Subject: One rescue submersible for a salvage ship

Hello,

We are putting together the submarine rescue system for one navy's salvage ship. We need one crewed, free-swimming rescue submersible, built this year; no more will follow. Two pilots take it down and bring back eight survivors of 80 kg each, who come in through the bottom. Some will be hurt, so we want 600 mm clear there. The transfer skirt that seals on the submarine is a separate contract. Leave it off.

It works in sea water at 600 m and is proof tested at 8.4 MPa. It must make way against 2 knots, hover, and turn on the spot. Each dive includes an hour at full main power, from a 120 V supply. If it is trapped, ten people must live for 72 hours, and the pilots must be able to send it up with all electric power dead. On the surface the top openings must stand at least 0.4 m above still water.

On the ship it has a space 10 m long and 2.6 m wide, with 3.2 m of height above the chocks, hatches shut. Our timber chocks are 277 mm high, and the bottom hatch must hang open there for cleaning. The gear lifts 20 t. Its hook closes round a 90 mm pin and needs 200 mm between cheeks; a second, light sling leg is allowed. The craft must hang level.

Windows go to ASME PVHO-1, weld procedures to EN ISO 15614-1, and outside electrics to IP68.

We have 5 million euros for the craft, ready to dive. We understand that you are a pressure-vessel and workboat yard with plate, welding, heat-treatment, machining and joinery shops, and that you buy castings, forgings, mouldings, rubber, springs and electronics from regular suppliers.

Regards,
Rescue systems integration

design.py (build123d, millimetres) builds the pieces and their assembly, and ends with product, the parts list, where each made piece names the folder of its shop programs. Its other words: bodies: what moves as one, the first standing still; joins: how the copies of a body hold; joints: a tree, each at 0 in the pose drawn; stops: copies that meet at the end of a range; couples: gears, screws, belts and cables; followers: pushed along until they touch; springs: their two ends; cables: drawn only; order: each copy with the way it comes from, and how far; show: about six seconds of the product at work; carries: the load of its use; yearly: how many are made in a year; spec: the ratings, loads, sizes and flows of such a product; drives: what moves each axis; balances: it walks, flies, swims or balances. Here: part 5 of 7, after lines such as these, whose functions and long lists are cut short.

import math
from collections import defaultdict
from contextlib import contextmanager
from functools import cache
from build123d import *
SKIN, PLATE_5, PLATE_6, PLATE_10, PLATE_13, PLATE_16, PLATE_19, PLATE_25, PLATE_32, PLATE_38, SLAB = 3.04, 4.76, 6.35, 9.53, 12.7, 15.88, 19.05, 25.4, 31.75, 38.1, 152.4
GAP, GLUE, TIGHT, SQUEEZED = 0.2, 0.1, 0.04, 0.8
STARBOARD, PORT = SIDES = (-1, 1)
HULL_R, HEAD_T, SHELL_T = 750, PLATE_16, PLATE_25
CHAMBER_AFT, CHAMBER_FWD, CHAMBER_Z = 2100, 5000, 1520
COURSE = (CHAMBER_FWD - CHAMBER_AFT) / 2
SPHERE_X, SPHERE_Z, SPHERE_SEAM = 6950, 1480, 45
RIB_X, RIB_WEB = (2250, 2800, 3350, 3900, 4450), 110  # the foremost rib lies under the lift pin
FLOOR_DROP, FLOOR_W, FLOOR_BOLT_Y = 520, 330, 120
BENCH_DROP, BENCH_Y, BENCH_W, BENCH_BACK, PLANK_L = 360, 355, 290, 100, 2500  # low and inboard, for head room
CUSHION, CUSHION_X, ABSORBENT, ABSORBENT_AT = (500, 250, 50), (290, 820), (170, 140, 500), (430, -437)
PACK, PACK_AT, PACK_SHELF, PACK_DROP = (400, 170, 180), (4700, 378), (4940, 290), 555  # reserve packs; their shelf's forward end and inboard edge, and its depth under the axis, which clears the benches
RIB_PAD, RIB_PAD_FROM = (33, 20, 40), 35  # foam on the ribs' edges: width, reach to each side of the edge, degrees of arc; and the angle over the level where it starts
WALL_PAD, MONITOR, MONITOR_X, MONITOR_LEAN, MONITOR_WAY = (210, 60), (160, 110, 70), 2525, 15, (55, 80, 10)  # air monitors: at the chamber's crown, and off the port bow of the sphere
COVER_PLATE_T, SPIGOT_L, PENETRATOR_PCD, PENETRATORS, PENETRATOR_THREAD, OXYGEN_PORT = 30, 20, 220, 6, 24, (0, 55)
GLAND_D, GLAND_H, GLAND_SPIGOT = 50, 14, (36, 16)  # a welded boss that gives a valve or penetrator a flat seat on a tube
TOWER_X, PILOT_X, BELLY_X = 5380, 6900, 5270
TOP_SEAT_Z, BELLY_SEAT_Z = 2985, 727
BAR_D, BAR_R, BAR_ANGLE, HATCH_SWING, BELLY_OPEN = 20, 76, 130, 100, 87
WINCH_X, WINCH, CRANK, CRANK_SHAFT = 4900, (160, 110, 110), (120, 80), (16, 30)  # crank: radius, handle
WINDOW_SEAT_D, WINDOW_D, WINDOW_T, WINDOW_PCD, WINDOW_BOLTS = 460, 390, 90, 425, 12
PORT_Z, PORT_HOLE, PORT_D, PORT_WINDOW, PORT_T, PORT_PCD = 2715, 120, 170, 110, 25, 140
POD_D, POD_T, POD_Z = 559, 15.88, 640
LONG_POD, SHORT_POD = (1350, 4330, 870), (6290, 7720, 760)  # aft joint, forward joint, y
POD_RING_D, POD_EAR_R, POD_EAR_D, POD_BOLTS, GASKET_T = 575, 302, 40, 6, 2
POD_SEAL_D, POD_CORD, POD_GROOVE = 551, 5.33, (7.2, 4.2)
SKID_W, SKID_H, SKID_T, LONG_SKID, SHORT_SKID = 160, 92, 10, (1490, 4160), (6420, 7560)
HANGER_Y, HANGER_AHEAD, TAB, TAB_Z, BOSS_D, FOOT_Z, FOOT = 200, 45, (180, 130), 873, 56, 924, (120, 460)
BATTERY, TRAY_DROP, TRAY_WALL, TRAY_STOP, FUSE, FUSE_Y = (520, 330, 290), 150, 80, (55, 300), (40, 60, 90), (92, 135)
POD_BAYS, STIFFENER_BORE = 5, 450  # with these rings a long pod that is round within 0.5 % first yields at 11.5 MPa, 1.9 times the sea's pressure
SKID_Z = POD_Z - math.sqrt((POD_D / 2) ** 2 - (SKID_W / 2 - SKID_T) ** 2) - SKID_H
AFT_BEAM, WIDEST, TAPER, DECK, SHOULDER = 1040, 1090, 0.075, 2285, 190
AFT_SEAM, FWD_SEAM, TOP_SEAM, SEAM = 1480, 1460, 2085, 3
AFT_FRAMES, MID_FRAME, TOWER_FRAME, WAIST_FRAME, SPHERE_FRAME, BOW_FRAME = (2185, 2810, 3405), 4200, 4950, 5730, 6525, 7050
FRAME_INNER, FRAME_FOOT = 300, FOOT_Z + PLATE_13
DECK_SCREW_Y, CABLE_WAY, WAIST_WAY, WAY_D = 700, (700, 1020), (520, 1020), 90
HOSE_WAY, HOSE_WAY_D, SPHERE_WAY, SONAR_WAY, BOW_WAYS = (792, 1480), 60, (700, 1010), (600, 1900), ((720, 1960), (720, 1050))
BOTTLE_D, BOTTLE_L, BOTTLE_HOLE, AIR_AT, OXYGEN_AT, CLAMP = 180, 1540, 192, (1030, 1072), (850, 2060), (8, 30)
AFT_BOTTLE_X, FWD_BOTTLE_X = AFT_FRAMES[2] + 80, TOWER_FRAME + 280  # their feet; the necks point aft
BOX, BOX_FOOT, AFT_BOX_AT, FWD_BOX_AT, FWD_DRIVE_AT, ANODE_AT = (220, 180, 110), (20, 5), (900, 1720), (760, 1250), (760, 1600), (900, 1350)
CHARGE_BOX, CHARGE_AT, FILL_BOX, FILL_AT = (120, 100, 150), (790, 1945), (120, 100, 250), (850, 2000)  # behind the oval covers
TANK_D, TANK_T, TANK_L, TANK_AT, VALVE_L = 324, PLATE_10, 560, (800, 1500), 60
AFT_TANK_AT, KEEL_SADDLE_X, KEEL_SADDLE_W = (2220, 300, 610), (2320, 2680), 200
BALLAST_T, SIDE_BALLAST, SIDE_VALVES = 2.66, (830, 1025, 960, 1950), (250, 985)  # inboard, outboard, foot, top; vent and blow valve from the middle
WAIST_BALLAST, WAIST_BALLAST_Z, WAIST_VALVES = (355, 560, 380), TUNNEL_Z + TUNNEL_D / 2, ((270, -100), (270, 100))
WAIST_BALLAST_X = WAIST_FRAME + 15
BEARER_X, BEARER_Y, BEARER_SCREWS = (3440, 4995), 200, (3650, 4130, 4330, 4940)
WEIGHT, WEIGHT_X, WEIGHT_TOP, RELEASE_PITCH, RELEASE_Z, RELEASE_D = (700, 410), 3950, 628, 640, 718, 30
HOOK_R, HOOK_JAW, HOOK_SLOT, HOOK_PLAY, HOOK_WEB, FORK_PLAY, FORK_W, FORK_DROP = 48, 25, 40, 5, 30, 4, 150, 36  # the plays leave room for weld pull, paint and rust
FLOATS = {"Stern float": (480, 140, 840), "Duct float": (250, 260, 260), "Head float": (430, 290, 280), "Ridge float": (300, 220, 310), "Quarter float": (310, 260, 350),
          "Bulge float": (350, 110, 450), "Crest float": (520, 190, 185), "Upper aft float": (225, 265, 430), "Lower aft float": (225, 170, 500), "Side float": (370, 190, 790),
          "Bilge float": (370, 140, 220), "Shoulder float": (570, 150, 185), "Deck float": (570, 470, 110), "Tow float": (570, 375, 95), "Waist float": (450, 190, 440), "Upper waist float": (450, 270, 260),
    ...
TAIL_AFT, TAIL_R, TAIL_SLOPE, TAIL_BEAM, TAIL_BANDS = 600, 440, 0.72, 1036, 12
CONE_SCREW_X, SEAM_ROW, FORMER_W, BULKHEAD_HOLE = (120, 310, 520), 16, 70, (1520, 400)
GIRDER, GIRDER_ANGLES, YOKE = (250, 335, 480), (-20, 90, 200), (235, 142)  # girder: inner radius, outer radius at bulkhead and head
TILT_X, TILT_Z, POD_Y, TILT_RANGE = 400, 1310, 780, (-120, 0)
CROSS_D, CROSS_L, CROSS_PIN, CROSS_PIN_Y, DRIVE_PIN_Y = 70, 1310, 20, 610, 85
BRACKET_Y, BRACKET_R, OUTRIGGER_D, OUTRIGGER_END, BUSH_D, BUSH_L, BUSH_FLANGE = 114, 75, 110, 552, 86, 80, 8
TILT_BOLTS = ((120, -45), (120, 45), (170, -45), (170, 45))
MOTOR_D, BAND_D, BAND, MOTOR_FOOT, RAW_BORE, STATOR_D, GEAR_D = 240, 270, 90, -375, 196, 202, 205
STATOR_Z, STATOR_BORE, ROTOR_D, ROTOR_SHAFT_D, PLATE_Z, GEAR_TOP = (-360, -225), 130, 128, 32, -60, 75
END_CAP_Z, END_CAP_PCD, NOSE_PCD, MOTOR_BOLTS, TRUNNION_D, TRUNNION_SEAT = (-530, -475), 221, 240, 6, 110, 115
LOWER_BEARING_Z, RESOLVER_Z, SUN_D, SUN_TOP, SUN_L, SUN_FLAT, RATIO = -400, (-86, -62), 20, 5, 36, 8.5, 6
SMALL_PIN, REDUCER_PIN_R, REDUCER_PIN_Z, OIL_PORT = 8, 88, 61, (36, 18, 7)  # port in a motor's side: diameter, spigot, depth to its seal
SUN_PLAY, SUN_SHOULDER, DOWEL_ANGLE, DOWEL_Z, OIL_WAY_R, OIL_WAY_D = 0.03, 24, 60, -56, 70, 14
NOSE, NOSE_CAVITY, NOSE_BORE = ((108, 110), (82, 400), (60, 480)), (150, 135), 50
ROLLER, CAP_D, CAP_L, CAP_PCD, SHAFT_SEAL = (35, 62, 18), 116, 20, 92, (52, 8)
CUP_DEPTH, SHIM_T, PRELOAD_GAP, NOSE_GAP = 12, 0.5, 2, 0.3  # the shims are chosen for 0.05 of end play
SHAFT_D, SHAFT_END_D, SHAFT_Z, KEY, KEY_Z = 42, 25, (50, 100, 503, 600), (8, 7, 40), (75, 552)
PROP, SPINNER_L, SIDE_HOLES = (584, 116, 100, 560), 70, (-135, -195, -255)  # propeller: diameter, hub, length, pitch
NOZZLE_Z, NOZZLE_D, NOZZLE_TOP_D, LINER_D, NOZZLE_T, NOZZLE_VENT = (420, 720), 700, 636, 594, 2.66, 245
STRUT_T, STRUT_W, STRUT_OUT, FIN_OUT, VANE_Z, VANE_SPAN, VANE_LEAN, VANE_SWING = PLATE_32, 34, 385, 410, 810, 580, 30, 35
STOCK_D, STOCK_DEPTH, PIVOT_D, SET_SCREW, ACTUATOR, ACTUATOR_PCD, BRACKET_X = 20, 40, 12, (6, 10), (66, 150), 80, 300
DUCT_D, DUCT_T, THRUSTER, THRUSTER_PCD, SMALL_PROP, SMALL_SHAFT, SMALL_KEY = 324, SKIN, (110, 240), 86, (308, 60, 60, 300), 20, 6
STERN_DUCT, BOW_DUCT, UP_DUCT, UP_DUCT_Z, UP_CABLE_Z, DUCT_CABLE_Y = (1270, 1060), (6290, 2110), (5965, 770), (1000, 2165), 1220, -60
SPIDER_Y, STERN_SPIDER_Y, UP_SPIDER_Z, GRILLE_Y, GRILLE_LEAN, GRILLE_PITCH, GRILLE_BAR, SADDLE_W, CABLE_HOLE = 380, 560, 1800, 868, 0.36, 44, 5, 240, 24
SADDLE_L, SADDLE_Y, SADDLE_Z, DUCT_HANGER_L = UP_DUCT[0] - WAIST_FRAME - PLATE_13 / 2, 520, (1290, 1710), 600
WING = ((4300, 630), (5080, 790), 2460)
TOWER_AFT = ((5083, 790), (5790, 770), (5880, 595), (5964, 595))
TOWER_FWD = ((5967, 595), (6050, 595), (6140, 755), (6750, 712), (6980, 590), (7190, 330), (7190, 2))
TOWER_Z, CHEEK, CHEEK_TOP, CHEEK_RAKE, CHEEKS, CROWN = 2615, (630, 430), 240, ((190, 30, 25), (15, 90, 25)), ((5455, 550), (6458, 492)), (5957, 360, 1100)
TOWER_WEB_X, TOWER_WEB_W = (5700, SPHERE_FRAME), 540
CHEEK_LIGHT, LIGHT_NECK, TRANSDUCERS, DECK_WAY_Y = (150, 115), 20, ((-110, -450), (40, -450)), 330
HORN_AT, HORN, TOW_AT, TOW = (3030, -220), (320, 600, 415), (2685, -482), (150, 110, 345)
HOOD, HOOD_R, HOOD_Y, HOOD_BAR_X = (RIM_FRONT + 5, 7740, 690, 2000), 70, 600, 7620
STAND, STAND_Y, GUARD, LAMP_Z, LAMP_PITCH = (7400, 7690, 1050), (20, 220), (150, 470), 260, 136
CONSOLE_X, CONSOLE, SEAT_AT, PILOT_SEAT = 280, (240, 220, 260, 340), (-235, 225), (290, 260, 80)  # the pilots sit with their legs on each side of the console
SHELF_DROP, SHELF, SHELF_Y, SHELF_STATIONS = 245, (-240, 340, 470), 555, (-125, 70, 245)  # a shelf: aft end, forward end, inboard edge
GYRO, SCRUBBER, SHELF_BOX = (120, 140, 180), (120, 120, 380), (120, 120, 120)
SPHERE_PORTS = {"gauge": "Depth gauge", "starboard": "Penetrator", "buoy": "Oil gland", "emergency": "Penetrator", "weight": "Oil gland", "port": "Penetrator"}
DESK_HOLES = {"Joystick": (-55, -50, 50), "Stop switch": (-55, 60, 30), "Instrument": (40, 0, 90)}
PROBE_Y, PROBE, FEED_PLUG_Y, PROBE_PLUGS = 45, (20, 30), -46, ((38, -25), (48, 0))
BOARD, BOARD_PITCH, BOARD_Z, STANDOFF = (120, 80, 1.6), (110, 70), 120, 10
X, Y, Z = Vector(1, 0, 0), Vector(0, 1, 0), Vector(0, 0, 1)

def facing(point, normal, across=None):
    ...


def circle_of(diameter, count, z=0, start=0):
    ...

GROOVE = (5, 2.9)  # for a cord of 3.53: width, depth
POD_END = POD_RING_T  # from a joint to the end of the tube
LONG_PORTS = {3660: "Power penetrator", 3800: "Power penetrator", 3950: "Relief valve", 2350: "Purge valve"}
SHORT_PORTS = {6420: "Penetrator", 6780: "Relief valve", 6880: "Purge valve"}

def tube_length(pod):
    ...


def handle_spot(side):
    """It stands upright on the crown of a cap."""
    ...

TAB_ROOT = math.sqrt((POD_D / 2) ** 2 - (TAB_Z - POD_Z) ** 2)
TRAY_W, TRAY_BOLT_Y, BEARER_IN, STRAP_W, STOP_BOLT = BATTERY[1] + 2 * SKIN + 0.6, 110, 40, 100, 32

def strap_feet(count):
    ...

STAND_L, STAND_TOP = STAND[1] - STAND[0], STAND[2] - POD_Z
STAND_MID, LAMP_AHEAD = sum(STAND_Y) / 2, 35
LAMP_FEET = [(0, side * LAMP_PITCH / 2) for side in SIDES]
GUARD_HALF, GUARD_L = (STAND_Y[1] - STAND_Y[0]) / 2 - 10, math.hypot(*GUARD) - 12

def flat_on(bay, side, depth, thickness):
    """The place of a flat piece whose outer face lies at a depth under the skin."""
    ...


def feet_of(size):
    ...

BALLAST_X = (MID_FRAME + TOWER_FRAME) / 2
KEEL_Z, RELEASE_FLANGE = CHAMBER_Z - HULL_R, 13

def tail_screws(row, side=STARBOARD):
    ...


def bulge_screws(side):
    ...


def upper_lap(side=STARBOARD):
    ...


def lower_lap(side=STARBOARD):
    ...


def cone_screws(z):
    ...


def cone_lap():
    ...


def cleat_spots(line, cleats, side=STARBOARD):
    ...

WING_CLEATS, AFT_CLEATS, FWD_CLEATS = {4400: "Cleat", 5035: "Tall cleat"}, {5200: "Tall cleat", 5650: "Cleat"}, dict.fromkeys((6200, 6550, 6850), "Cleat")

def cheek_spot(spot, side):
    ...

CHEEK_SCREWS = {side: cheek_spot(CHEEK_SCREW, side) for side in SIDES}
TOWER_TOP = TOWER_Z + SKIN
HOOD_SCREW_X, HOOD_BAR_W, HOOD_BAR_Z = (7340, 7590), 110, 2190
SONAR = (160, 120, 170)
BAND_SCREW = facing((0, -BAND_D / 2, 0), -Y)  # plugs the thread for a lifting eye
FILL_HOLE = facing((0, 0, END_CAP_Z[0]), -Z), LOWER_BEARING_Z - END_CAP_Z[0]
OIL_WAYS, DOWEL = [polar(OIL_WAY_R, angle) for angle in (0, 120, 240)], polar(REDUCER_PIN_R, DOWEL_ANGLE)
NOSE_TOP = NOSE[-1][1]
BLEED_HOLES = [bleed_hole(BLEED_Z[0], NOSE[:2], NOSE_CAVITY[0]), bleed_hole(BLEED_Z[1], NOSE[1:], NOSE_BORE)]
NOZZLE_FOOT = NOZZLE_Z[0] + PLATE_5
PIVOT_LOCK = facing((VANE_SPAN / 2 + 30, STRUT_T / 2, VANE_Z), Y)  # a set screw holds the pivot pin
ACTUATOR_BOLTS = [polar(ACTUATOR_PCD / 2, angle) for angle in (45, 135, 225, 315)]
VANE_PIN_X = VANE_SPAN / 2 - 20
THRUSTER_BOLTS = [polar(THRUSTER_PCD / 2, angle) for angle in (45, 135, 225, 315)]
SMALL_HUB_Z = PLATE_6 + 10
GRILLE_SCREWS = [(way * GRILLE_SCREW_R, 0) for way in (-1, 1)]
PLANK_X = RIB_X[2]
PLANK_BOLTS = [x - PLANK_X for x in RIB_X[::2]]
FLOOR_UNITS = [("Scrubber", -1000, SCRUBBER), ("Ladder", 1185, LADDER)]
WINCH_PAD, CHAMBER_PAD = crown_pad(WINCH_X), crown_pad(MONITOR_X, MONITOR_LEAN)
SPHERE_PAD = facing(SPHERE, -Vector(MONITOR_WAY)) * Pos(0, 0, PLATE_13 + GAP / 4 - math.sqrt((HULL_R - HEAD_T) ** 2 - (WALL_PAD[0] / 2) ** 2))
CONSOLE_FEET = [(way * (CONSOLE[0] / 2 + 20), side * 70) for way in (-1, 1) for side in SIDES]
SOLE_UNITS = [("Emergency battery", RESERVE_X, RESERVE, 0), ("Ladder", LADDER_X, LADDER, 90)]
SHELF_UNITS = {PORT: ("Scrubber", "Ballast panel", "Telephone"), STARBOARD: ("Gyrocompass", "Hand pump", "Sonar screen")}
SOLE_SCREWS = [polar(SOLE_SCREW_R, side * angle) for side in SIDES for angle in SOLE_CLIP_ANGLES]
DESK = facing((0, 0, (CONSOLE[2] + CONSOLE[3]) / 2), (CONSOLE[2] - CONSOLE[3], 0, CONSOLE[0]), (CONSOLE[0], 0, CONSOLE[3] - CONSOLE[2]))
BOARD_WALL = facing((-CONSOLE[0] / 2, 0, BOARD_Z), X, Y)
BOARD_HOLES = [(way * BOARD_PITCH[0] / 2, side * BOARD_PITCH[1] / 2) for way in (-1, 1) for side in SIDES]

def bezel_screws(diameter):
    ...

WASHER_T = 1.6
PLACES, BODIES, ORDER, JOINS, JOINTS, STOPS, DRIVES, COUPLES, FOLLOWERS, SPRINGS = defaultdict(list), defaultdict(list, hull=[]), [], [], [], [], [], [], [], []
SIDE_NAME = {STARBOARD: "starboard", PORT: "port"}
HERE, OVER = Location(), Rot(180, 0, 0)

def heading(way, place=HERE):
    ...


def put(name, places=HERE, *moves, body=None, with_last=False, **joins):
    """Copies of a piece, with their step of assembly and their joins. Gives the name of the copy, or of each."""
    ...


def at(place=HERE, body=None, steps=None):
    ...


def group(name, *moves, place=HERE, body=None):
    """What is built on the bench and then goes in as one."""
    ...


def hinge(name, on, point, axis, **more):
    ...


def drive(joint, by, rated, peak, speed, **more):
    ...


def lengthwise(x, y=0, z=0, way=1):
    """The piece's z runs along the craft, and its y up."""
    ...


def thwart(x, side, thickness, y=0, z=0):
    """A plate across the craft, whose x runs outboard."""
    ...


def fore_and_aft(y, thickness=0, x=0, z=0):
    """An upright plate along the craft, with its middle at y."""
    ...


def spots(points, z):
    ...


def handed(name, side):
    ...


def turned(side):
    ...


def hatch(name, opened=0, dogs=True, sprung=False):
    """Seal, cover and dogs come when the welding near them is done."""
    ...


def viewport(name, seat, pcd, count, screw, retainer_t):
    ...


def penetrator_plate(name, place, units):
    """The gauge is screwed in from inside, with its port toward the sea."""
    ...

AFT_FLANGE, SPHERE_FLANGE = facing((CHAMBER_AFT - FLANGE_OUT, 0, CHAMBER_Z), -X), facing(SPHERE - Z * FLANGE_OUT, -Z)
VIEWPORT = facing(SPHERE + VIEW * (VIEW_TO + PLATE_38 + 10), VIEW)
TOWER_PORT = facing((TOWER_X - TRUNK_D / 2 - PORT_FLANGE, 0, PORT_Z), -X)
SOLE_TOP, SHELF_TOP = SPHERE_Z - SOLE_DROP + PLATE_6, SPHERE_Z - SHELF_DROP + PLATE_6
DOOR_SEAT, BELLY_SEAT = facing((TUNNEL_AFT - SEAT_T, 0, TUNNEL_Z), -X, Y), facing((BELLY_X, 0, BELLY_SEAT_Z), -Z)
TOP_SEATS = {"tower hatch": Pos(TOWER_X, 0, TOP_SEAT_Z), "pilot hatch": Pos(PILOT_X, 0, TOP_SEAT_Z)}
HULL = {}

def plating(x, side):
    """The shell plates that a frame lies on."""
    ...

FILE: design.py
def outer_frame():
    for side in SIDES:
        stations = [*[("Aft frame", x, plating(x, side)) for x in AFT_FRAMES], ("Mid frame", MID_FRAME, plating(MID_FRAME, side)), ("Tower frame", TOWER_FRAME, plating(TOWER_FRAME, side)),
                    ("Waist frame", WAIST_FRAME, HULL["tunnel"]), ("Sphere frame", SPHERE_FRAME, HULL["upper"][side == PORT]), ("Bow frame", BOW_FRAME, HULL["lower"][side == PORT])]
        for name, x, under in stations:
            HULL[x, side] = put(name, thwart(x, side, PLATE_13), Y * side * 900, weld=under)
        for pod, stations in POD_FRAMES:
            for x in stations:
                put("Frame foot", Pos(x + 20, side * pod[2], FOOT_Z), Y * side * 600, weld=HULL[x, side])
        HULL["hood", side] = put("Hood bracket", fore_and_aft(side * HOOD_Y), X * 600, weld=HULL[BOW_FRAME, side])
    put("Hood bar", Pos(HOOD_BAR_X, 0, HOOD_BAR_Z), X * 400, weld=[HULL["hood", side] for side in SIDES])
    keel = put("Tow keel", fore_and_aft(TOW_AT[1], PLATE_13, TOW_AT[0]), Z * 300, weld=[plating(TOW_AT[0], STARBOARD), HULL[AFT_FRAMES[1], STARBOARD]])
    put("Tow sole", Pos(*TOW_AT, DECK - SKIN - PLATE_19), 200, weld=[keel, HULL[AFT_FRAMES[1], STARBOARD]])
    for side in SIDES:
        put("Deck bearer", fore_and_aft(side * BEARER_Y, PLATE_13), Z * 200, weld=[plating(BEARER_X[0], side), HULL["shell"][2]])
        for x in RELEASE_X.values():
            under = HULL["shell"][3] if x > CHAMBER_AFT + COURSE else plating(x, side)
            put("Release cheek", Plane((x, side * CHEEK_Y - PLATE_13 / 2, KEEL_Z), x_dir=X, z_dir=Y).location, Z * -200, weld=under)


def tail_frame():
    girders = put("Tail girder", [Pos(0, 0, CHAMBER_Z) * Rot(angle, 0, 0) for angle in GIRDER_ANGLES], X * -300, weld=HULL["aft_head"])
    formers = [put(name, Pos(0, 0, AFT_SEAM + row * SEAM_ROW) * Rot(180 * (side == PORT), 0, 0), Y * side * 500, weld=HULL[AFT_FRAMES[0], side])
               for name, row in (("Upper former", 1), ("Lower former", -1)) for side in SIDES]
    bulkhead = put("Tail bulkhead", lengthwise(TAIL_AFT, 0, AFT_SEAM), -300, weld=formers + girders)
    HULL.update({("Lower former", side): former for side, former in zip(SIDES, formers[2:])}, girder=girders[1], bulkhead=bulkhead)
    for side in SIDES:
        bracket = put("Tilt bracket", fore_and_aft(side * (BRACKET_Y + PLATE_16 / 2), PLATE_16, TILT_X, TILT_Z), X * -300, weld=bulkhead)
        HULL["outrigger", side] = put("Outrigger", facing((TILT_X, side * BRACKET_Y, TILT_Z), Y * side), 200, weld=bracket)
    put("Outrigger yoke", thwart(TILT_X, PORT, PLATE_38, z=TILT_Z), Z * 300, weld=[HULL["outrigger", side] for side in SIDES])
    put("Cone former", [Pos(0, 0, AFT_SEAM + row * SEAM_ROW) for row in (-1, 1)], X * -300, weld=bulkhead)


POD_FRAMES = ((LONG_POD, AFT_FRAMES[::2]), (SHORT_POD, (SPHERE_FRAME, BOW_FRAME)))
CHEEK_Y = (PLATE_19 + PLATE_13) / 2 + FORK_PLAY
RELEASE_X = {"Hydraulic pin": WEIGHT_X - RELEASE_PITCH / 2, "Release pin": WEIGHT_X + RELEASE_PITCH / 2}


def thruster(name, place, duct, travel):
    """Spider, motor and propeller go in from the end of the duct that the motor faces."""
    with at(place):
        with group(name, travel):
            put("Motor spider", weld=duct)
            motor = put("Thruster motor", HERE, -200)
            shaft = put("Thruster shaft", body=name, with_last=True)
            put("Motor screw", spots(THRUSTER_BOLTS, PLATE_6), 120)
            with at(body=name):
                put("Thruster propeller", Pos(0, 0, SMALL_HUB_Z), 120)
                put("End washer", Pos(0, 0, SMALL_HUB_Z + SMALL_PROP[2]), 60)
                put("Hub bolt", Pos(0, 0, SMALL_HUB_Z + SMALL_PROP[2] + PLATE_5), 60)
        hinge(name, "hull", (0, 0, 0), Z)
        drive(name, [motor, shaft], 20, 40, 6000)


def grille(place, duct, out):
    put("Grille ring", place * Pos(0, 0, -PLATE_6), out, weld=duct)
    put("Grille", place, out)
    put("Grille screw", [place * spot for spot in spots(GRILLE_SCREWS, SKIN)], 20, out)


def ducts_and_tanks():
    x, z = STERN_DUCT
    toward_hull = Vector(CHAMBER_AFT - x, 0, CHAMBER_Z - z).normalized()
    with group("stern duct", Vector(-100, 0, -600)):
        stern = put("Stern duct")
        put("Duct hanger", Plane((x, 0, z), x_dir=toward_hull, z_dir=toward_hull.cross(Y)).location, toward_hull * 200, weld=[stern, HULL["aft_head"]])
    put("Grommet", facing((x, DUCT_CABLE_Y, z - DUCT_D / 2), -Z), 60, press=stern)
    thruster("stern thruster", facing((x, -STERN_SPIDER_Y, z), -Y), stern, 900)
    x, z = BOW_DUCT
    with group("bow duct", X * -20, Z * 600):
        bow = put("Bow duct")
        for side in SIDES:
            put("Saddle", fore_and_aft(side * SADDLE_Y, PLATE_6, x, z), X * 200, weld=[bow, HULL[SPHERE_FRAME, side]])
    put("Grommet", facing((x, DUCT_CABLE_Y, z - DUCT_D / 2), -Z), 60, press=bow)
    thruster("bow thruster", facing((x, -SPIDER_Y, z), -Y), bow, 1000)
    for side in SIDES:
        grille(facing((x, side * GRILLE_Y, z), (0, side, GRILLE_LEAN)), bow, Y * side * 300)
        x_up, y_up = UP_DUCT[0], side * UP_DUCT[1]
        with group(f"{SIDE_NAME[side]} upright duct", Y * side * 600):
            duct = put("Upright duct", Pos(x_up, y_up, UP_DUCT_Z[0]) * Rot(0, 0, 180))
            put("Saddle", [Pos(x_up, y_up, level) * Rot(0, 0, 180) for level in SADDLE_Z], X * -200, weld=[duct, HULL[WAIST_FRAME, side]])
        put("Grommet", facing((x_up + DUCT_D / 2, y_up, UP_CABLE_Z), X), 30, Y * side * 400, press=duct)
        thruster(f"{SIDE_NAME[side]} lift thruster", Pos(x_up, y_up, UP_SPIDER_Z), duct, 900)
        grille(Pos(x_up, y_up, UP_DUCT_Z[1] - 12), duct, Z * 300)
        with group(f"{SIDE_NAME[side]} trim tank", Y * side * 600, place=Pos(2 * WAIST_FRAME - x_up, side * TANK_AT[0], TANK_AT[1] - TANK_L / 2)):
            put("Saddle", [Pos(0, 0, level - TANK_AT[1] + TANK_L / 2) for level in SADDLE_Z], X * 200, weld=[trim_tank(), HULL[WAIST_FRAME, side]])
        x_aft, y_aft, z_aft = AFT_TANK_AT
        toward_hull = Vector(0, -side * y_aft, CHAMBER_Z - z_aft).normalized()
        with group(f"{SIDE_NAME[side]} aft trim tank", toward_hull * -400):
            with at(Plane((x_aft + TANK_L, side * y_aft, z_aft), x_dir=Z, z_dir=-X).location):
                tank = trim_tank()
            put("Keel saddle", [Plane((at_x, side * y_aft, z_aft), x_dir=toward_hull, z_dir=X).location for at_x in KEEL_SADDLE_X], toward_hull * 200, weld=[tank, plating(x_aft, side)])


def trim_tank():
    """A closed tank over a cushion of air: the pump fills and empties it through one valve, and the other guards it."""
    tank = put("Tank shell", Rot(0, 0, 90))
    put("Tank end", [HERE, Pos(0, 0, TANK_L) * OVER], -100, weld=tank)
    seats = [facing((-TANK_D / 2 - GLAND_H, 0, level), -X) for level in (40, TANK_L - 40)]
    put("Gland boss", seats, 80, weld=tank)
    for valve, seat in zip(("Tank valve", "Safety valve"), seats):
        put(valve, seat, 80)
    return tank


def ballast_valves(places, tank):
    seats = [place * Pos(0, 0, GLAND_H) for place in places]
    put("Gland boss", seats, 80, weld=tank)
    put("Tank valve", seats, 80)


def main_ballast():
    inner, _, foot, top = SIDE_BALLAST
    for side in SIDES:
        frames = [HULL[x, side] for x in (MID_FRAME, TOWER_FRAME)]
        with group(f"{SIDE_NAME[side]} ballast tank", Y * side * 500, place=Pos(BALLAST_X, 0, 0) * turned(side)):
            shell = put("Ballast shell", weld=frames)
            baffle = put("Ballast baffle", thwart(0, PORT, BALLAST_T, inner + BALLAST_T, foot), Y * -300, weld=shell)
            HULL["ballast wall", side] = put("Ballast wall", fore_and_aft(inner + BALLAST_T / 2, BALLAST_T, 0, foot), Y * -100, weld=[shell, baffle, *frames])
            ballast_valves([Pos(way * SIDE_VALVES[0], SIDE_VALVES[1], top) for way in (-1, 1)], shell)
    length, _, height = WAIST_BALLAST
    with group("waist ballast tank", Z * 600, place=Pos(WAIST_BALLAST_X, 0, WAIST_BALLAST_Z)):
        shell = put("Waist ballast")
        for x, way in ((0, 1), (length, -1)):
            put("Ballast end", lengthwise(x, way=way), -100, weld=[shell, HULL["tunnel"]])
        ballast_valves(spots(WAIST_VALVES, height), shell)


def footed_unit(name, place, size, *moves):
    put(name, place, *(moves or [150]))
    put("Unit screw", [place * spot for spot in spots(feet_of(size), BOX_FOOT[1])], *(moves or [150]))

def down_the_trunk(place, trunk_x, lift):
    """The way of a cabin unit: up from its place, across to the trunk, and out through it."""
    point = place.position
    return Z * lift, Vector(trunk_x - point.X, -point.Y, 0), Z * (TOP_SEAT_Z + 100 - point.Z - lift)


def cabin_screws(name, places, trunk_x, lift):
    for place in places:
        put(name, place, *down_the_trunk(place, trunk_x, lift))


def console(place):
    with group("console", *down_the_trunk(place, PILOT_X, 300), place=place):
        desk = put("Console")
        put("Standoff", [BOARD_WALL * Pos(*spot, 0) for spot in BOARD_HOLES], 40, press=desk)
        with at(BOARD_WALL * Pos(0, 0, STANDOFF)):
            put("Alarm board", HERE, Z * 20, X * 250)
            put("Board screw", spots(BOARD_HOLES, BOARD[2]), 300)
        put("Console back", HERE, X * 100, weld=desk)
        for unit, (x, y, diameter) in DESK_HOLES.items():
            with at(DESK * Pos(x, y, 0)):
                put(unit, HERE, 150)
                put("Desk screw", spots(bezel_screws(diameter), 3), 150)
    cabin_screws("Unit screw", [place * spot for spot in spots(CONSOLE_FEET, SKIN)], PILOT_X, 600)


def cabin_unit(name, place, size, trunk_x, lift):
    put(name, place, *down_the_trunk(place, trunk_x, lift))
    cabin_screws("Unit screw", [place * spot for spot in spots(feet_of(size), BOX_FOOT[1])], trunk_x, lift + 100)


def absorbent():
    """The tins lie under the benches, and come in through the aft flange."""
    for x in RIB_X[-2::-1]:
        for side in SIDES:
            place = lengthwise(x + PLATE_13 / 2, side * ABSORBENT_AT[0], CHAMBER_Z + ABSORBENT_AT[1])
            inward = Y * -side * ABSORBENT_AT[0], Z * -ABSORBENT_AT[1], X * (AFT_FLANGE.position.X - ABSORBENT[2] - 100 - x)
            put("Absorbent", place, 12, *inward)
            put("Unit screw", [place * spot for spot in spots(feet_of(ABSORBENT), BOX_FOOT[1])], 40, Z * 200, Y * -side * ABSORBENT_AT[0], Z * (-ABSORBENT_AT[1] - 200), inward[-1])


def through_the_flange(place, lift, height):
    """The way of a unit in the chamber: off its seat, to the hull's axis, and out aft."""
    middle = (place * Pos(0, 0, lift + height / 2)).position
    return heading(Z * lift, place), Vector(0, -middle.Y, CHAMBER_Z - middle.Z), X * (AFT_FLANGE.position.X - 400 - middle.X)


def life_support():
    """The reserve packs stand ahead of the benches; each cabin has an air monitor."""
    for side in SIDES:
        place = Pos(PACK_AT[0], side * PACK_AT[1], CHAMBER_Z - PACK_DROP + PLATE_6)
        put("Reserve pack", place, *through_the_flange(place, 15, PACK[2]))
        cabin_screws("Unit screw", [place * spot for spot in spots(feet_of(PACK), BOX_FOOT[1])], TOWER_X, 400)
    footed_unit("Air monitor", CHAMBER_PAD, MONITOR, *through_the_flange(CHAMBER_PAD, 30, MONITOR[2]))
    middle = (SPHERE_PAD * Pos(0, 0, 300)).position
    footed_unit("Air monitor", SPHERE_PAD, MONITOR, 300, Vector(PILOT_X - middle.X, -middle.Y, 0), Z * 1700)


def belly_winch():
    """Hauls the belly cover up, holds it while its latches are worked, and lowers it on its load brake."""
    way = WINCH[2] + 70, X * (TOWER_X - WINCH_X), -1300
    with at(WINCH_PAD):
        case = put("Winch", HERE, *way)
        crank = put("Winch crank", Pos(0, 0, WINCH[2]), body="belly winch", with_last=True)
        put("Unit screw", spots(feet_of(WINCH), BOX_FOOT[1]), *way)
        hinge("belly winch", "hull", (0, 0, 0), Z, holds_by=[case, crank])


def cabins():
    floor, bench = CHAMBER_Z - FLOOR_DROP, CHAMBER_Z - BENCH_DROP
    for x, way, rib in ((RIB_X[-1], 1, "Rib-1"), (RIB_X[0], -1, f"Rib-{len(RIB_X)}")):  # the ribs dam the bilge, so it has a probe at each end
        put("Bilge probe", facing((x + way * PLATE_13 / 2, 0, CHAMBER_Z - HULL_R + SHELL_T + PROBE[0]), X * way), 10, Z * (HULL_R - 40), X * -3400, glue=rib)
    life_support()
    belly_winch()
    absorbent()
    for k, x in enumerate(RIB_X[::-1], 1):  # the pads come in through the tower
        for side in SIDES:
            put("Rib pad", lengthwise(x, 0, CHAMBER_Z, side) * Rot(0, 0, RIB_PAD_FROM), Vector(0, -side * 35, -50), Vector(0, -side * 300, -400), Vector(TOWER_X - x, 0, 0), Z * 1700, glue=f"Rib-{k}")
    put("Floor plank", Pos(PLANK_X, 0, floor), Z * FLOOR_DROP, Vector(-2500 - PLANK_L, 0, 0))
    cabin_screws("Panel screw", [Pos(PLANK_X + x, side * FLOOR_BOLT_Y, floor + PLATE_6) for x in PLANK_BOLTS for side in SIDES], TOWER_X, 600)
    for side in SIDES:
        with at(Pos(PLANK_X, side * BENCH_Y, bench)):
            with group(f"{SIDE_NAME[side]} bench", Z * 30, Vector(0, -side * BENCH_Y, BENCH_DROP - 30 - BENCH_BACK / 2), Vector(-2500 - PLANK_L, 0, 0)):
                plank = put("Bench", turned(side))
                put("Bench cushion", [Pos(x, -side * 12, PLATE_5) for x in (*CUSHION_X, *[-x for x in CUSHION_X])], 150, glue=plank)
        cabin_screws("Panel screw", [Pos(PLANK_X + x, side * BENCH_Y, bench + PLATE_5) for x in PLANK_BOLTS], TOWER_X, 300)
    for name, x, size in FLOOR_UNITS:
        cabin_unit(name, Pos(PLANK_X + x, 0, floor + PLATE_6) * Rot(0, 0, 90), size, TOWER_X - 30, 300)
    for name, z in (("Button washer", SOLE_TOP), ("Button screw", SOLE_TOP + WASHER_T)):
        cabin_screws(name, [Pos(SPHERE_X, 0, 0) * spot for spot in spots(SOLE_SCREWS, z)], PILOT_X, 100)
    console(Pos(SPHERE_X + CONSOLE_X, 0, SOLE_TOP))
    for name, x, size, angle in SOLE_UNITS:
        cabin_unit(name, Pos(SPHERE_X + x, 0, SOLE_TOP) * Rot(0, 0, angle), size, PILOT_X, 420)
    for side in SIDES:
        for name, x in zip(SHELF_UNITS[side], SHELF_STATIONS):
            place = Pos(SPHERE_X + x, side * SHELF_Y, SHELF_TOP)
            put(name, place, Z * 10, Y * -side * 300, Z * 300, Vector(PILOT_X - SPHERE_X - x, -side * (SHELF_Y - 300), 0), Z * 1600)
            for spot in spots(feet_of(SHELF_BOX), BOX_FOOT[1]):
                put("Unit screw", place * spot, Z * 30, Y * -side * 300, Z * 300, Vector(PILOT_X - (place * spot).position.X, -side * (SHELF_Y - 300), 0), Z * 1600)
        place = Pos(SPHERE_X + SEAT_AT[0], side * SEAT_AT[1], SOLE_TOP)
        put("Pilot seat", place, *down_the_trunk(place, PILOT_X, 500), glue="Cabin sole-1")


def closures():
    for name, place in TOP_SEATS.items():
        with at(place):
            hatch(name, sprung=True)
    with at(BELLY_SEAT):
        hatch("belly hatch", BELLY_OPEN, dogs=False)
    penetrator_plate("aft penetrators", AFT_FLANGE, ["Penetrator"] * PENETRATORS)
    penetrator_plate("sphere penetrators", SPHERE_FLANGE, SPHERE_PORTS.values())
    with at(VIEWPORT):
        viewport("Window", "Window", WINDOW_PCD, WINDOW_BOLTS, "Ring screw", PLATE_13)
    with at(TOWER_PORT):
        viewport("Port window", "Port", PORT_PCD, 4, "Port screw", PLATE_6)


def battery_pod(kind, pod, stations, side, skid_ends, ports, count, aft_cap):
    aft, fwd, y = pod[0], pod[1], side * pod[2]
    name, middle = f"{SIDE_NAME[side]} {kind.lower()} pod", (aft + fwd) / 2
    with group(name, Z * -150, Y * side * 800, place=Pos(0, y, POD_Z)):
        tube = put(f"{kind} pod tube", lengthwise(aft + POD_END))
        put(f"{kind} skid", lengthwise(skid_ends[0], 0, SKID_Z - POD_Z), Z * -100, weld=tube)
        for x in stations:
            for way in SIDES:
                with at(Pos(x + HANGER_AHEAD, 0, TAB_Z - POD_Z) * turned(way)):
                    web = put("Hanger web", thwart(0, PORT, PLATE_19, z=POD_Z - TAB_Z), Y * 200, weld=tube)
                    tab = put("Hanger tab", Pos(0, TAB_ROOT, 0), Y * 200, weld=web)
                    put("Hanger boss", Pos(0, HANGER_Y, PLATE_16), 80, weld=tab)
        ends = [lengthwise(aft), lengthwise(fwd, way=-1)]
        if pod is LONG_POD:
            put("Tray bearer", lengthwise(middle), fwd - middle + 100, weld=tube)
            for x in sorted((aft + POD_END + tube_length(pod) * k / POD_BAYS for k in range(1, POD_BAYS)), key=lambda x: abs(x - middle)):
                put("Pod stiffener", thwart(x, PORT, PLATE_19), X * ((aft - 100 if x < middle else fwd + 100) - x), weld=tube)
        for end in ends:
            put("Pod ring", end, -100, weld=tube)
            put("Tray bearer", end * Pos(0, 0, POD_END + BEARER_IN - PLATE_13 / 2), -200, weld=tube)
        if pod is SHORT_POD:
            lamp_stand(side, tube)
        seats = [Pos(x, 0, POD_D / 2 + GLAND_H) for x in ports]
        put("Gland boss", seats, 80, weld=tube)
        for unit, seat in zip(ports.values(), seats):
            put(unit, seat, 80)
        with group(f"{name} battery", Z * 5, X * (fwd - aft + 100), place=Pos(middle, 0, -TRAY_DROP)):
            tray = put(f"{kind} tray")
            put("Tray stop", [turned(way) * Pos(count * BATTERY[0] / 2, 0, SKIN) for way in (-1, 1)], 150, weld=tray)
            for k in range(count):
                put("Battery", Pos((k - (count - 1) / 2) * BATTERY[0], 0, SKIN), 300)
            put(f"{kind} strap", Pos(0, 0, SKIN), 350)
            put("Unit screw", [Pos(x, 0, 2 * SKIN + PLATE_16) for x in strap_feet(count)], 350)
            fuse = Pos(strap_feet(count)[1], FUSE_Y[1], SKIN + PLATE_16)
            for unit, place in (("Battery fuse" if pod is LONG_POD else "Hotel fuse", fuse), ("Gas catalyst", Rot(0, 0, 180) * fuse)):
                put(unit, place, 350)
                put("Unit screw", place * Pos(0, 0, BOX_FOOT[1]), 350)
        for way, end, cap in zip((-1, 1), ends, (aft_cap, "Pod cap")):
            put("Unit screw", [Pos(middle + way * (tube_length(pod) / 2 - BEARER_IN), hand * TRAY_BOLT_Y, SKIN - TRAY_DROP) for hand in SIDES], Z * 100, X * way * 200)
            with at(end):
                put("Pod seal", Pos(0, 0, POD_GROOVE[1] - POD_CORD / 2), -100)
                with group(f"{name} cap {way}", -100, place=Pos(0, 0, -POD_END)):
                    flange = put("Cap ring")
                    dish = put(cap, HERE, -100, weld=flange)
                    if pod is LONG_POD and way < 0:
                        put("Cap handle", [handle_spot(hand) for hand in SIDES], 60, weld=dish)
                put("Pod bolt", [spot * OVER for spot in circle_of(2 * POD_EAR_R, POD_BOLTS, -POD_END, 90)], 300)
    for x in stations:
        for way in (-side, side):
            put("Hanger bolt", Pos(x + HANGER_AHEAD, y + way * HANGER_Y, FRAME_FOOT), Z * 31, X * 15, Y * side * 900)


def lamp_stand(side, tube):
    x = (STAND[0] + STAND[1]) / 2
    ends = put("Stand end", [thwart(x + way * (STAND_L - SKIN) / 2, side, SKIN) for way in (-1, 1)], Z * 300, weld=tube)
    stand = put("Lamp stand", Pos(x, 0, 0) * turned(side), 400, weld=ends)
    with at(Pos(0, side * STAND_MID, STAND_TOP)):
        cheeks = put("Guard cheek", [fore_and_aft(hand * (GUARD_HALF - SKIN / 2), SKIN, STAND[0]) for hand in SIDES], Z * 100, weld=stand)
        rake = Vector(GUARD[0], 0, GUARD[1]).normalized()
        put("Lamp guard", Plane(X * STAND[0] + rake * (GUARD_L / 2 + 12), x_dir=rake, z_dir=rake.cross(Y)).location, 200, weld=cheeks)
        put("Lamp pad", Pos(x + LAMP_AHEAD, 0, 0), X * 400, weld=stand)
        put("Lamp", Pos(x + LAMP_AHEAD, 0, PLATE_10), X * 400)
        put("Short screw", [Pos(x + LAMP_AHEAD, y, PLATE_10 + 5) for _, y in LAMP_FEET], Z * 30, X * 300)


BOTTLES = [("Oxygen bottle", OXYGEN_AT, FWD_BOTTLE_X, (MID_FRAME, TOWER_FRAME)), ("Oxygen bottle", OXYGEN_AT, AFT_BOTTLE_X, AFT_FRAMES[::2]), ("Air bottle", AIR_AT, AFT_BOTTLE_X, AFT_FRAMES[::2])]


def bottle_clamps(spot, frames, side):
    """A bottle slides in from aft, through a rubber liner and a clamp at each of two frames; the holes of the other frames clear it by 6."""
    for x in frames:
        put("Bottle liner", lengthwise(x - PLATE_13 / 2, side * spot[0], spot[1]), -60, glue=HULL[x, side])
    return put("Bottle clamp", [lengthwise(x + way * PLATE_13 / 2, side * spot[0], spot[1], way) for x, way in zip(frames, (-1, 1))], 60)


def battery_pods():
    for side in SIDES:
        battery_pod("Long", LONG_POD, POD_FRAMES[0][1], side, LONG_SKID, LONG_PORTS, 5, "Pod cap")
        battery_pod("Short", SHORT_POD, POD_FRAMES[1][1], side, SHORT_SKID, SHORT_PORTS, 2, "Deep cap")


def bond(name, side, corner, on, *moves):
    """A float, placed by its forward, inboard, lower corner."""
    # Floats are bonded and strapped; the straps are left out
    (x, y, z), (length, width, height) = corner, FLOATS[name]
    return put(name, Pos(x - length / 2, side * (y + width / 2), z + height / 2), *(moves or [Z * 1400]), glue=on)


def floats(side):
    """Those in the tail stand on the bulkhead and on each other, and the rest on the faces of the frames."""
    inboard, foot, level = 90, 1045, 1620
    second = inboard + FLOATS["Stern float"][1]
    third = second + FLOATS["Head float"][1]
    stern = bond("Stern float", side, (TAIL_AFT + PLATE_19 + FLOATS["Stern float"][0], inboard, foot), HULL["bulkhead"])
    if side == STARBOARD:
        for z in (1580, 1400, foot):
            bond("Core float", side, (TAIL_AFT + PLATE_19 + FLOATS["Core float"][0], -inboard, z), stern, Z * -1000)
    bond("Duct float", side, (1100, second, 1050), stern, Z * -500)
    bond("Ridge float", side, (1400, PLATE_13 / 2, 1790), HULL["girder"])
    bond("Flat float", side, (1100, 10, foot - FLOATS["Flat float"][2]), stern, Z * -400)
    waist = bond("Tail float", side, (1100, second, 1460), stern)
    bond("Flank float", side, (1295, second + FLOATS["Tail float"][1], 1385), waist)
    head = bond("Head float", side, (1380, second, level), stern)
    bond("Tail float", side, (1485, second, level + FLOATS["Head float"][2]), head)
    quarter = bond("Quarter float", side, (1560, third, level), head)
    bond("Flat float", side, (1595, 490, level + FLOATS["Quarter float"][2]), quarter)
    fourth = third + FLOATS["Quarter float"][1]
    bulge = bond("Bulge float", side, (1800, fourth, 1510), quarter)
    bond("Outer bulge float", side, (1930, fourth + FLOATS["Bulge float"][1], 1635), bulge)
    hip = bond("Hip float", side, (1850, 725, AFT_SEAM - SEAM_ROW - PLATE_13 / 2 - FLOATS["Hip float"][2]), HULL["Lower former", side], Z * -800)
    bond("Haunch float", side, (1850 - FLOATS["Hip float"][0], 470, 970), hip, Z * -800)
    low, high, shoulder, deck = ("Bilge float", 790, 945), ("Side float", 830, 1170), ("Shoulder float", 600, 1972), ("Deck float", 400, 2160)
    bond("Lower aft float", side, (AFT_FRAMES[0] - PLATE_13 / 2, 760, 945), HULL[AFT_FRAMES[0], side], X * -60, Z * -800)
    lower_liner, liner = ("Lower liner float", 755, 1170), ("Liner float", 755, 1515)
    bond(liner[0], side, (BALLAST_X + 170, *liner[1:]), HULL["ballast wall", side])
    bays = {AFT_FRAMES[0]: [("Upper aft float", 755, 1530), ("Crest float", 560, 2025)],
            AFT_FRAMES[1]: [low, high, lower_liner, liner, shoulder, ("Tow float", 495, 2160) if side == STARBOARD else deck], AFT_FRAMES[2]: [low, high, lower_liner, liner, shoulder, deck],
            MID_FRAME: [("Lower waist float", 750, 990), lower_liner, ("Waist float", 830, 1170), ("Upper waist float", 750, 1695), shoulder, deck],
            TOWER_FRAME: [("Ballast float", 755, 940), shoulder, ("Walk float", 400, DECK - SKIN - GAP - FLOATS["Walk float"][2])],
            WAIST_FRAME: [("Neck float", 460, 1100)], BOW_FRAME: [("Bow float", 535, 2020)]}
    ways, bonded = {"Tow float": [Y * side * 900], "Lower waist float": [Z * -800], "Ballast float": [Z * -800]}, {}
    for x, blocks in bays.items():
        for name, y, z in blocks:
            bonded[name] = bond(name, side, (x - PLATE_13 / 2, y, z), HULL[x, side], *ways.get(name, ()))
    bond("Box float", side, (MID_FRAME - PLATE_13 / 2 - FLOATS["Waist float"][0], 875, 1275), [bonded["Waist float"], bonded["Upper waist float"]])
    bond("Tunnel float", side, (WAIST_FRAME + PLATE_13 / 2 + FLOATS["Tunnel float"][0], 415, 1100), HULL[WAIST_FRAME, side])


def fore_floats(side):
    """They go on the forward face of the tower frame once the rails are welded, from below and from above."""
    face, foot = TOWER_FRAME + PLATE_13 / 2, 950
    tower, _ = (bond(name, side, (face + FLOATS[name][0], y, z), HULL[TOWER_FRAME, side], Z * way * 1400) for name, y, z, way in (("Tower float", 885, foot, -1), ("Step float", 485, 2112, 1)))
    bond("Chine float", side, (face + FLOATS["Chine float"][0], 510, foot - FLOATS["Chine float"][2]), [tower, HULL[TOWER_FRAME, side]], Z * -500)


def keel_floats():
    """They lie under the chamber, between the long pods, and one under the tunnel."""
    inboard, foot = FLOATS["Belly float"][1] / 2, 365
    aft, _ = ([bond(name, side, (x - PLATE_13 / 2, inboard, foot), HULL[x, side], Z * -500) for side in SIDES] for name, x in (("Aft keel float", AFT_FRAMES[2]), ("Fore keel float", MID_FRAME)))
    front = 3300
    belly = bond("Belly float", PORT, (front, -inboard, foot), aft, Z * -500)
    bond("Heel float", PORT, (front - FLOATS["Belly float"][0], -FLOATS["Heel float"][1] / 2, foot), belly, Z * -500)
    step = AFT_FRAMES[2] - PLATE_13 / 2 - FLOATS["Aft keel float"][0]
    end, skegs = step - FLOATS["Garboard float"][0], []
    for side, block in zip(SIDES, aft):
        garboard = bond("Garboard float", side, (step, 510, foot), block, Z * -500)
        skegs.append(bond("Skeg float", side, (end, inboard, foot), garboard, Z * -500))
        bond("Mid keel float", side, (AFT_FRAMES[2] + PLATE_13 / 2 + FLOATS["Mid keel float"][0], inboard, foot), HULL[AFT_FRAMES[2], side], Z * -500)
    bond("Belly float", PORT, (end, -inboard, foot), skegs, Z * -500)
    length, width, _ = FLOATS["Throat float"]
    bond("Throat float", PORT, (WAIST_FRAME + PLATE_13 / 2 + length, -width / 2, 830), [HULL[WAIST_FRAME, side] for side in SIDES], Z * -500)


def outfit():
    """The aft lattice is welded on first; what lies behind it is then lowered in from the open deck."""
    chamber = (*AFT_FRAMES, MID_FRAME, TOWER_FRAME)
    cable_ways = [*[(x, CABLE_WAY) for x in chamber], (WAIST_FRAME, WAIST_WAY), (SPHERE_FRAME, SPHERE_WAY), *[(BOW_FRAME, way) for way in BOW_WAYS]]
    for side in SIDES:
        put("Aft lattice", flat_on("aft", side, SKIN, PLATE_6), Y * side * 400, weld=[HULL[x, side] for x in AFT_FRAMES])
        for name, ways in (("Cable bush", cable_ways), ("Hose bush", [*[(x, HOSE_WAY) for x in chamber], (SPHERE_FRAME, SONAR_WAY)])):
            for x, (y, z) in ways:
                put(name, facing((x - PLATE_13 / 2, side * y, z), -X), 40, press=HULL[x, side])
        for x in AFT_FRAMES:
            place = facing((x + PLATE_13 / 2, side * ANODE_AT[0], ANODE_AT[1]), X, Z)
            put("Anode", place, Z * 1100)
            put("Port screw", place * Pos(0, 0, 8), 60, Z * 1100)
        for name, x in zip(("Chopper rack", "Power pack", "Contactor box"), AFT_FRAMES):
            footed_unit(name, facing((x + PLATE_13 / 2, side * AFT_BOX_AT[0], AFT_BOX_AT[1]), X, Z), BOX, 130, Z * 800)
        for name, x, way, (y, z), size in (("Junction box", SPHERE_FRAME, -1, FWD_BOX_AT, BOX), ("Thruster drive", SPHERE_FRAME, -1, FWD_DRIVE_AT, BOX),
                                           ("Charging box", SPHERE_FRAME, 1, CHARGE_AT, CHARGE_BOX), ("Filling box", WAIST_FRAME, -1, FILL_AT, FILL_BOX)):
            footed_unit(name, facing((x + way * PLATE_13 / 2, side * y, z), X * way, Z), size, 30, Y * side * 500)
        floats(side)
        clamps = [bottle_clamps(spot, frames, side) for _, spot, _, frames in BOTTLES]
        for (name, (y, z), foot, _), pair in zip(BOTTLES, clamps):
            put(name, lengthwise(foot, side * y, z, -1), foot - 1000, clamp=pair)
    with group("drop weight", Z * -300):
        weight = put("Drop weight", Pos(WEIGHT_X, 0, WEIGHT_TOP - SLAB))
        hooks = put("Weight eye", fore_and_aft(0, PLATE_19, WEIGHT_X, WEIGHT_TOP), Z * 100, weld=weight)
    for (pin, x), side in zip(RELEASE_X.items(), (PORT, STARBOARD)):
        with at(facing((x, side * (CHEEK_Y + PLATE_13 / 2), RELEASE_Z), Y * side)):
            JOINS.append([hooks, put(pin, HERE, 260, Y * side * 700), "rests"])
            put("Hub bolt", spots([(-50, 0), (50, 0)], RELEASE_FLANGE), 260, Y * side * 700)
    keel_floats()
    with at(Pos(HOOD_BAR_X, 0, HOOD_BAR_Z) * OVER):
        footed_unit("Sonar", Rot(0, 0, 90), SONAR, 30, X * 400)

def motor_pod(side):
    name = SIDE_NAME[side]
    rotor, screw, vane = f"{name} rotor", f"{name} propeller", f"{name} vane"
    hinge(screw, "stern drive", (0, 0, 0), Z)
    hinge(rotor, "stern drive", (0, 0, 0), Z)
    hinge(vane, "stern drive", (0, 0, VANE_Z), X, range=[way * VANE_SWING - side * VANE_LEAN for way in (-1, 1)])
    with at(turned(-side)):
        housing = put("Motor housing")
        put("Trunnion", facing((0, TRUNNION_SEAT, 0), Y), 150, weld=housing)
        put("Button screw", BAND_SCREW, 40)
    stator = put("Stator", Pos(0, 0, STATOR_Z[0]), -300, glue=housing)
    with group(f"{name} end cap", -200):
        put("Bearing spring", Pos(0, 0, LOWER_BEARING_Z - PRELOAD_GAP), 80, press=put("End cap"))
        put("Oil plug", FILL_HOLE[0] * Pos(0, 0, -1), 40)
        put("Cap seal", Pos(0, 0, MOTOR_FOOT + 10 - GROOVE[0] / 2), 60)
    put("Cap screw", [spot * OVER for spot in circle_of(END_CAP_PCD, MOTOR_BOLTS, END_CAP_Z[1], 30)], 200)
    with group(rotor, 700, body=rotor):
        shaft = put("Rotor shaft")
        magnets = put("Rotor", Pos(0, 0, STATOR_Z[0] + 2), -300, glue=shaft)
        put("Resolver rotor", Pos(0, 0, RESOLVER_Z[0]), 120, glue=shaft)
        resolver = put("Resolver stator", Pos(0, 0, RESOLVER_Z[0]), body="stern drive", with_last=True)
        for z, way in ((LOWER_BEARING_Z, -1), (PLATE_Z, 1)):
            put("Rotor bearing inner", Pos(0, 0, z), way * 120, press=shaft)
            race = put("Rotor bearing outer", Pos(0, 0, z), body="stern drive", with_last=True)
    with group(f"{name} bearing plate", 250):
        put("Reducer pin", Pos(*DOWEL, DOWEL_Z), 60, press=put("Bearing plate", Pos(0, 0, PLATE_Z), press=race, glue=resolver))
    put("Reducer ring", HERE, 250, press=housing)
    sun = put("Reducer sun", Pos(0, 0, SUN_TOP - SUN_L), body=rotor, with_last=True, glue=shaft)  # retaining compound
    carrier = put("Reducer carrier", body=screw, with_last=True)
    COUPLES.append({"follows": rotor, "drive": screw, "ratio": RATIO, "between": [sun, carrier], "unit": True})
    drive(screw, [stator, magnets], 140, 210, 3000)
    with group(f"{name} nose", 200):
        nose = put("Nose")
        with group(f"{name} nozzle", 700):
            lip = put("Nozzle lip", Pos(0, 0, NOZZLE_Z[0]))
            liner = put("Nozzle liner", Pos(0, 0, NOZZLE_FOOT), 100, weld=lip)
            shell = put("Nozzle shell", Pos(0, 0, NOZZLE_Z[1] - NOZZLE_T) * OVER, Z * 400, weld=[lip, liner])
            put("Nozzle fin", HERE, X * 100, weld=shell)
            put("Actuator bracket", lengthwise(BRACKET_X, 0, VANE_Z), Z * 100, weld=shell)
        put("Fore strut", HERE, X * 300, weld=[nose, lip])
        strut = put("Aft strut", Rot(0, 0, 180), X * -300, weld=[nose, lip])
        put("Reducer pin", circle_of(2 * REDUCER_PIN_R, 2, REDUCER_PIN_Z), -60, press=nose)
        put("Oil plug", [mouth * Pos(0, 0, -1) for mouth, _ in BLEED_HOLES], 40)
        put("Nose seal", Pos(0, 0, BAND - 5 - GROOVE[0] / 2), -60)
        spindle = put("Propeller shaft", HERE, 900, body=screw, press=carrier)
        for seat, reach, to_sea in ((Pos(0, 0, NOSE_CAVITY[1]) * OVER, 200, False), (Pos(0, 0, NOSE_TOP), 500, True)):  # the compensated oil passes the inner cap
            with at(seat):
                put("Roller cone", Pos(0, 0, -CUP_DEPTH - ROLLER[2]), reach, body=screw, press=spindle)
                put("Roller cup", Pos(0, 0, -CUP_DEPTH - ROLLER[2]), with_last=True)
                put("Bearing shim", Pos(0, 0, -CUP_DEPTH), reach)
                with group(f"{name} bearing cap {reach}", reach):
                    cap = put("Bearing cap")
                    if to_sea:
                        put("Shaft seal", Pos(0, 0, 4), -60, press=cap)
                        put("Bearing seal", Pos(0, 0, -3 - GROOVE[0] / 2), -60)
                put("Bearing screw", circle_of(CAP_PCD, 4, CAP_L - 8, 45), reach)
        for z, way in zip(KEY_Z, (-1, 1)):
            put("Key", Pos(0, 0, z), X * 10, Z * way * 400, body=screw, press=spindle)
    put("Nose screw", circle_of(NOSE_PCD, MOTOR_BOLTS, NOSE[0][1], 30), 800)
    with at(Pos(0, 0, SHAFT_Z[2]), screw):
        put("Propeller", HERE, 60 + PROP[2], Z * 400)
        put("Spinner", Pos(0, 0, PROP[2]), 400)
        put("Spinner screw", Pos(0, 0, PROP[2] + 20), 400)
    lean = Pos(0, 0, VANE_Z) * Rot(side * VANE_LEAN, 0, 0)
    with group(vane, Z * 300, place=lean, body=vane):
        blade = put("Vane")
        put("Vane bush", facing((-VANE_SPAN / 2, 0, 0), -X), 80, press=blade)
    put("Pivot pin", lengthwise(30 - VANE_SPAN / 2 - 104, 0, VANE_Z), -150, press=strut)
    put("Set screw", Rot(0, 0, 180) * PIVOT_LOCK * Pos(0, 0, SET_SCREW[1] + (PIVOT_D - STRUT_T) / 2), 30)
    face = lengthwise(BRACKET_X + PLATE_6, 0, VANE_Z)
    actuator = put("Vane actuator", face, 150)
    stock = put("Actuator shaft", lean * lengthwise(BRACKET_X + PLATE_6), body=vane, with_last=True)
    put("Short screw", [face * spot for spot in spots(ACTUATOR_BOLTS, 6)], 200)
    put("Vane pin", lean * facing((VANE_PIN_X, -15, 0), Y), 80, body=vane, press=blade)
    drive(vane, [actuator, stock], 80, 120, 20)
    for unit, way in (("Compensator", 1), ("Terminal box", -1)):
        with at(facing((way * MOTOR_D / 2, 0, SIDE_HOLES[1]), X * way, Z)):
            with group(f"{name} {unit.lower()}", 100):
                put(unit)
                put("Port seal", Pos(0, 0, -OIL_PORT[2] - GROOVE[0] / 2), -40)
            put("Unit screw", [Pos(z - SIDE_HOLES[1], 0, 5) for z in SIDE_HOLES[::2]], 150)


def on_washers(kind, places):
    """Screws that bear on a plastic moulding."""
    put(f"{kind} washer", places, 60)
    put(f"{kind} screw", [place * Pos(0, 0, WASHER_T) for place in places], 60)


def tail_shells():
    for side in SIDES:
        put(handed("Upper tail shell", side), HERE, Y * side * 1200)
        with group(f"{SIDE_NAME[side]} lower tail", Y * side * 1200):
            belly = put(handed("Tail belly", side))
            flank = put(handed("Tail flank", side), HERE, X * 100, weld=belly)
            put(handed("Tail ledge", side), HERE, Y * side * 200, glue=[belly, flank])
        put("Shell screw", tail_screws(-1, side), 60)
        on_washers("Shell", tail_screws(1, side))
        on_washers("Button", bulge_screws(side))
        put("Cover screw", [*upper_lap(side), *lower_lap(side)], 30)


def stern_drive():
    with at(Pos(TILT_X, 0, TILT_Z)):
        for side in SIDES:
            put("Tilt bush", facing((0, side * OUTRIGGER_END, 0), Y * side), 150, press=HULL["outrigger", side])
        axis = facing((0, 0, 0), Y)
        motor = put("Tilt motor", HERE, X * -900)
        output = put("Tilt output", axis, body="stern drive", with_last=True)
        shaft = put("Cross shaft", axis, CROSS_L + 50, body="stern drive")
        put("Ring screw", [facing((x, -BRACKET_Y - PLATE_16, z), -Y) for x, z in TILT_BOLTS], 700)  # the motor has found its place on the shaft
        put("Cross pin", facing((-50, DRIVE_PIN_Y, 0), X), -500, body="stern drive", press=shaft)
        hinge("stern drive", "hull", (0, 0, 0), Y, range=list(TILT_RANGE))
        drive("stern drive", [motor, output], 1500, 2500, 10, brake=True)
    with at(Pos(0, 0, AFT_SEAM)):
        for name, place in (("Upper cone", HERE), ("Lower cone", OVER)):
            put(name, place, X * -700)
            on_washers("Shell", [place * spot for spot in cone_screws(SEAM_ROW)])
        put("Cover screw", cone_lap(), 30)
    tail_shells()
    for side in SIDES:
        with at(Pos(TILT_X, side * POD_Y, TILT_Z), "stern drive"):
            with group(f"{SIDE_NAME[side]} motor pod", Y * side * 500):
                motor_pod(side)
            put("Cross pin", facing((-50, side * (CROSS_PIN_Y - POD_Y), 0), X), -500, press=shaft)


def tower_side(side):
    """Two walls and half the deck are welded on the bench and screwed to cleats."""
    name = SIDE_NAME[side]
    with group(f"{name} tower side", Y * side * 120, Z * 160, Y * side * 780):
        deck = put("Tower deck", Pos(0, 0, TOWER_Z) if side == STARBOARD else Pos(0, 0, TOWER_TOP) * OVER)
        for wall_name in ("Tower aft wall", "Tower fore wall"):
            put(handed(wall_name, side), HERE, -100, weld=deck)
        put("Tower web", [thwart(x, side, SKIN, side * 10, DECK) for x in TOWER_WEB_X], Z * -100, weld=deck)
    start, end = (Vector(x, side * y, 0) for x, y in WING[:2])
    along = (end - start).normalized()
    put("Tower wing", Plane(start, x_dir=along, z_dir=along.cross(Z)).location * Pos(0, 0, -SKIN * (side == STARBOARD)), Y * side * 400)
    for line, stations, _ in TOWER_WALLS:
        put("Cleat screw", cleat_spots(line, stations, side), 60)
    for kind, (x, y) in zip(("Aft cheek", "Fore cheek"), CHEEKS):
        with at(Pos(x, side * y, TOWER_TOP + GLUE)):
            put("Side light", cheek_spot(CHEEK_LIGHT, side), 60, glue=put(kind, HERE, Y * side * 600, glue=deck))
            put("Cover screw", [CHEEK_SCREWS[side]] * (kind == "Fore cheek"), 30)
    return deck


TOWER_WALLS = [(WING[:2], WING_CLEATS, ["door"] * 2), (TOWER_AFT, AFT_CLEATS, ["tower"] * 2), (TOWER_FWD, FWD_CLEATS, ["step", "bow", "bow"])]
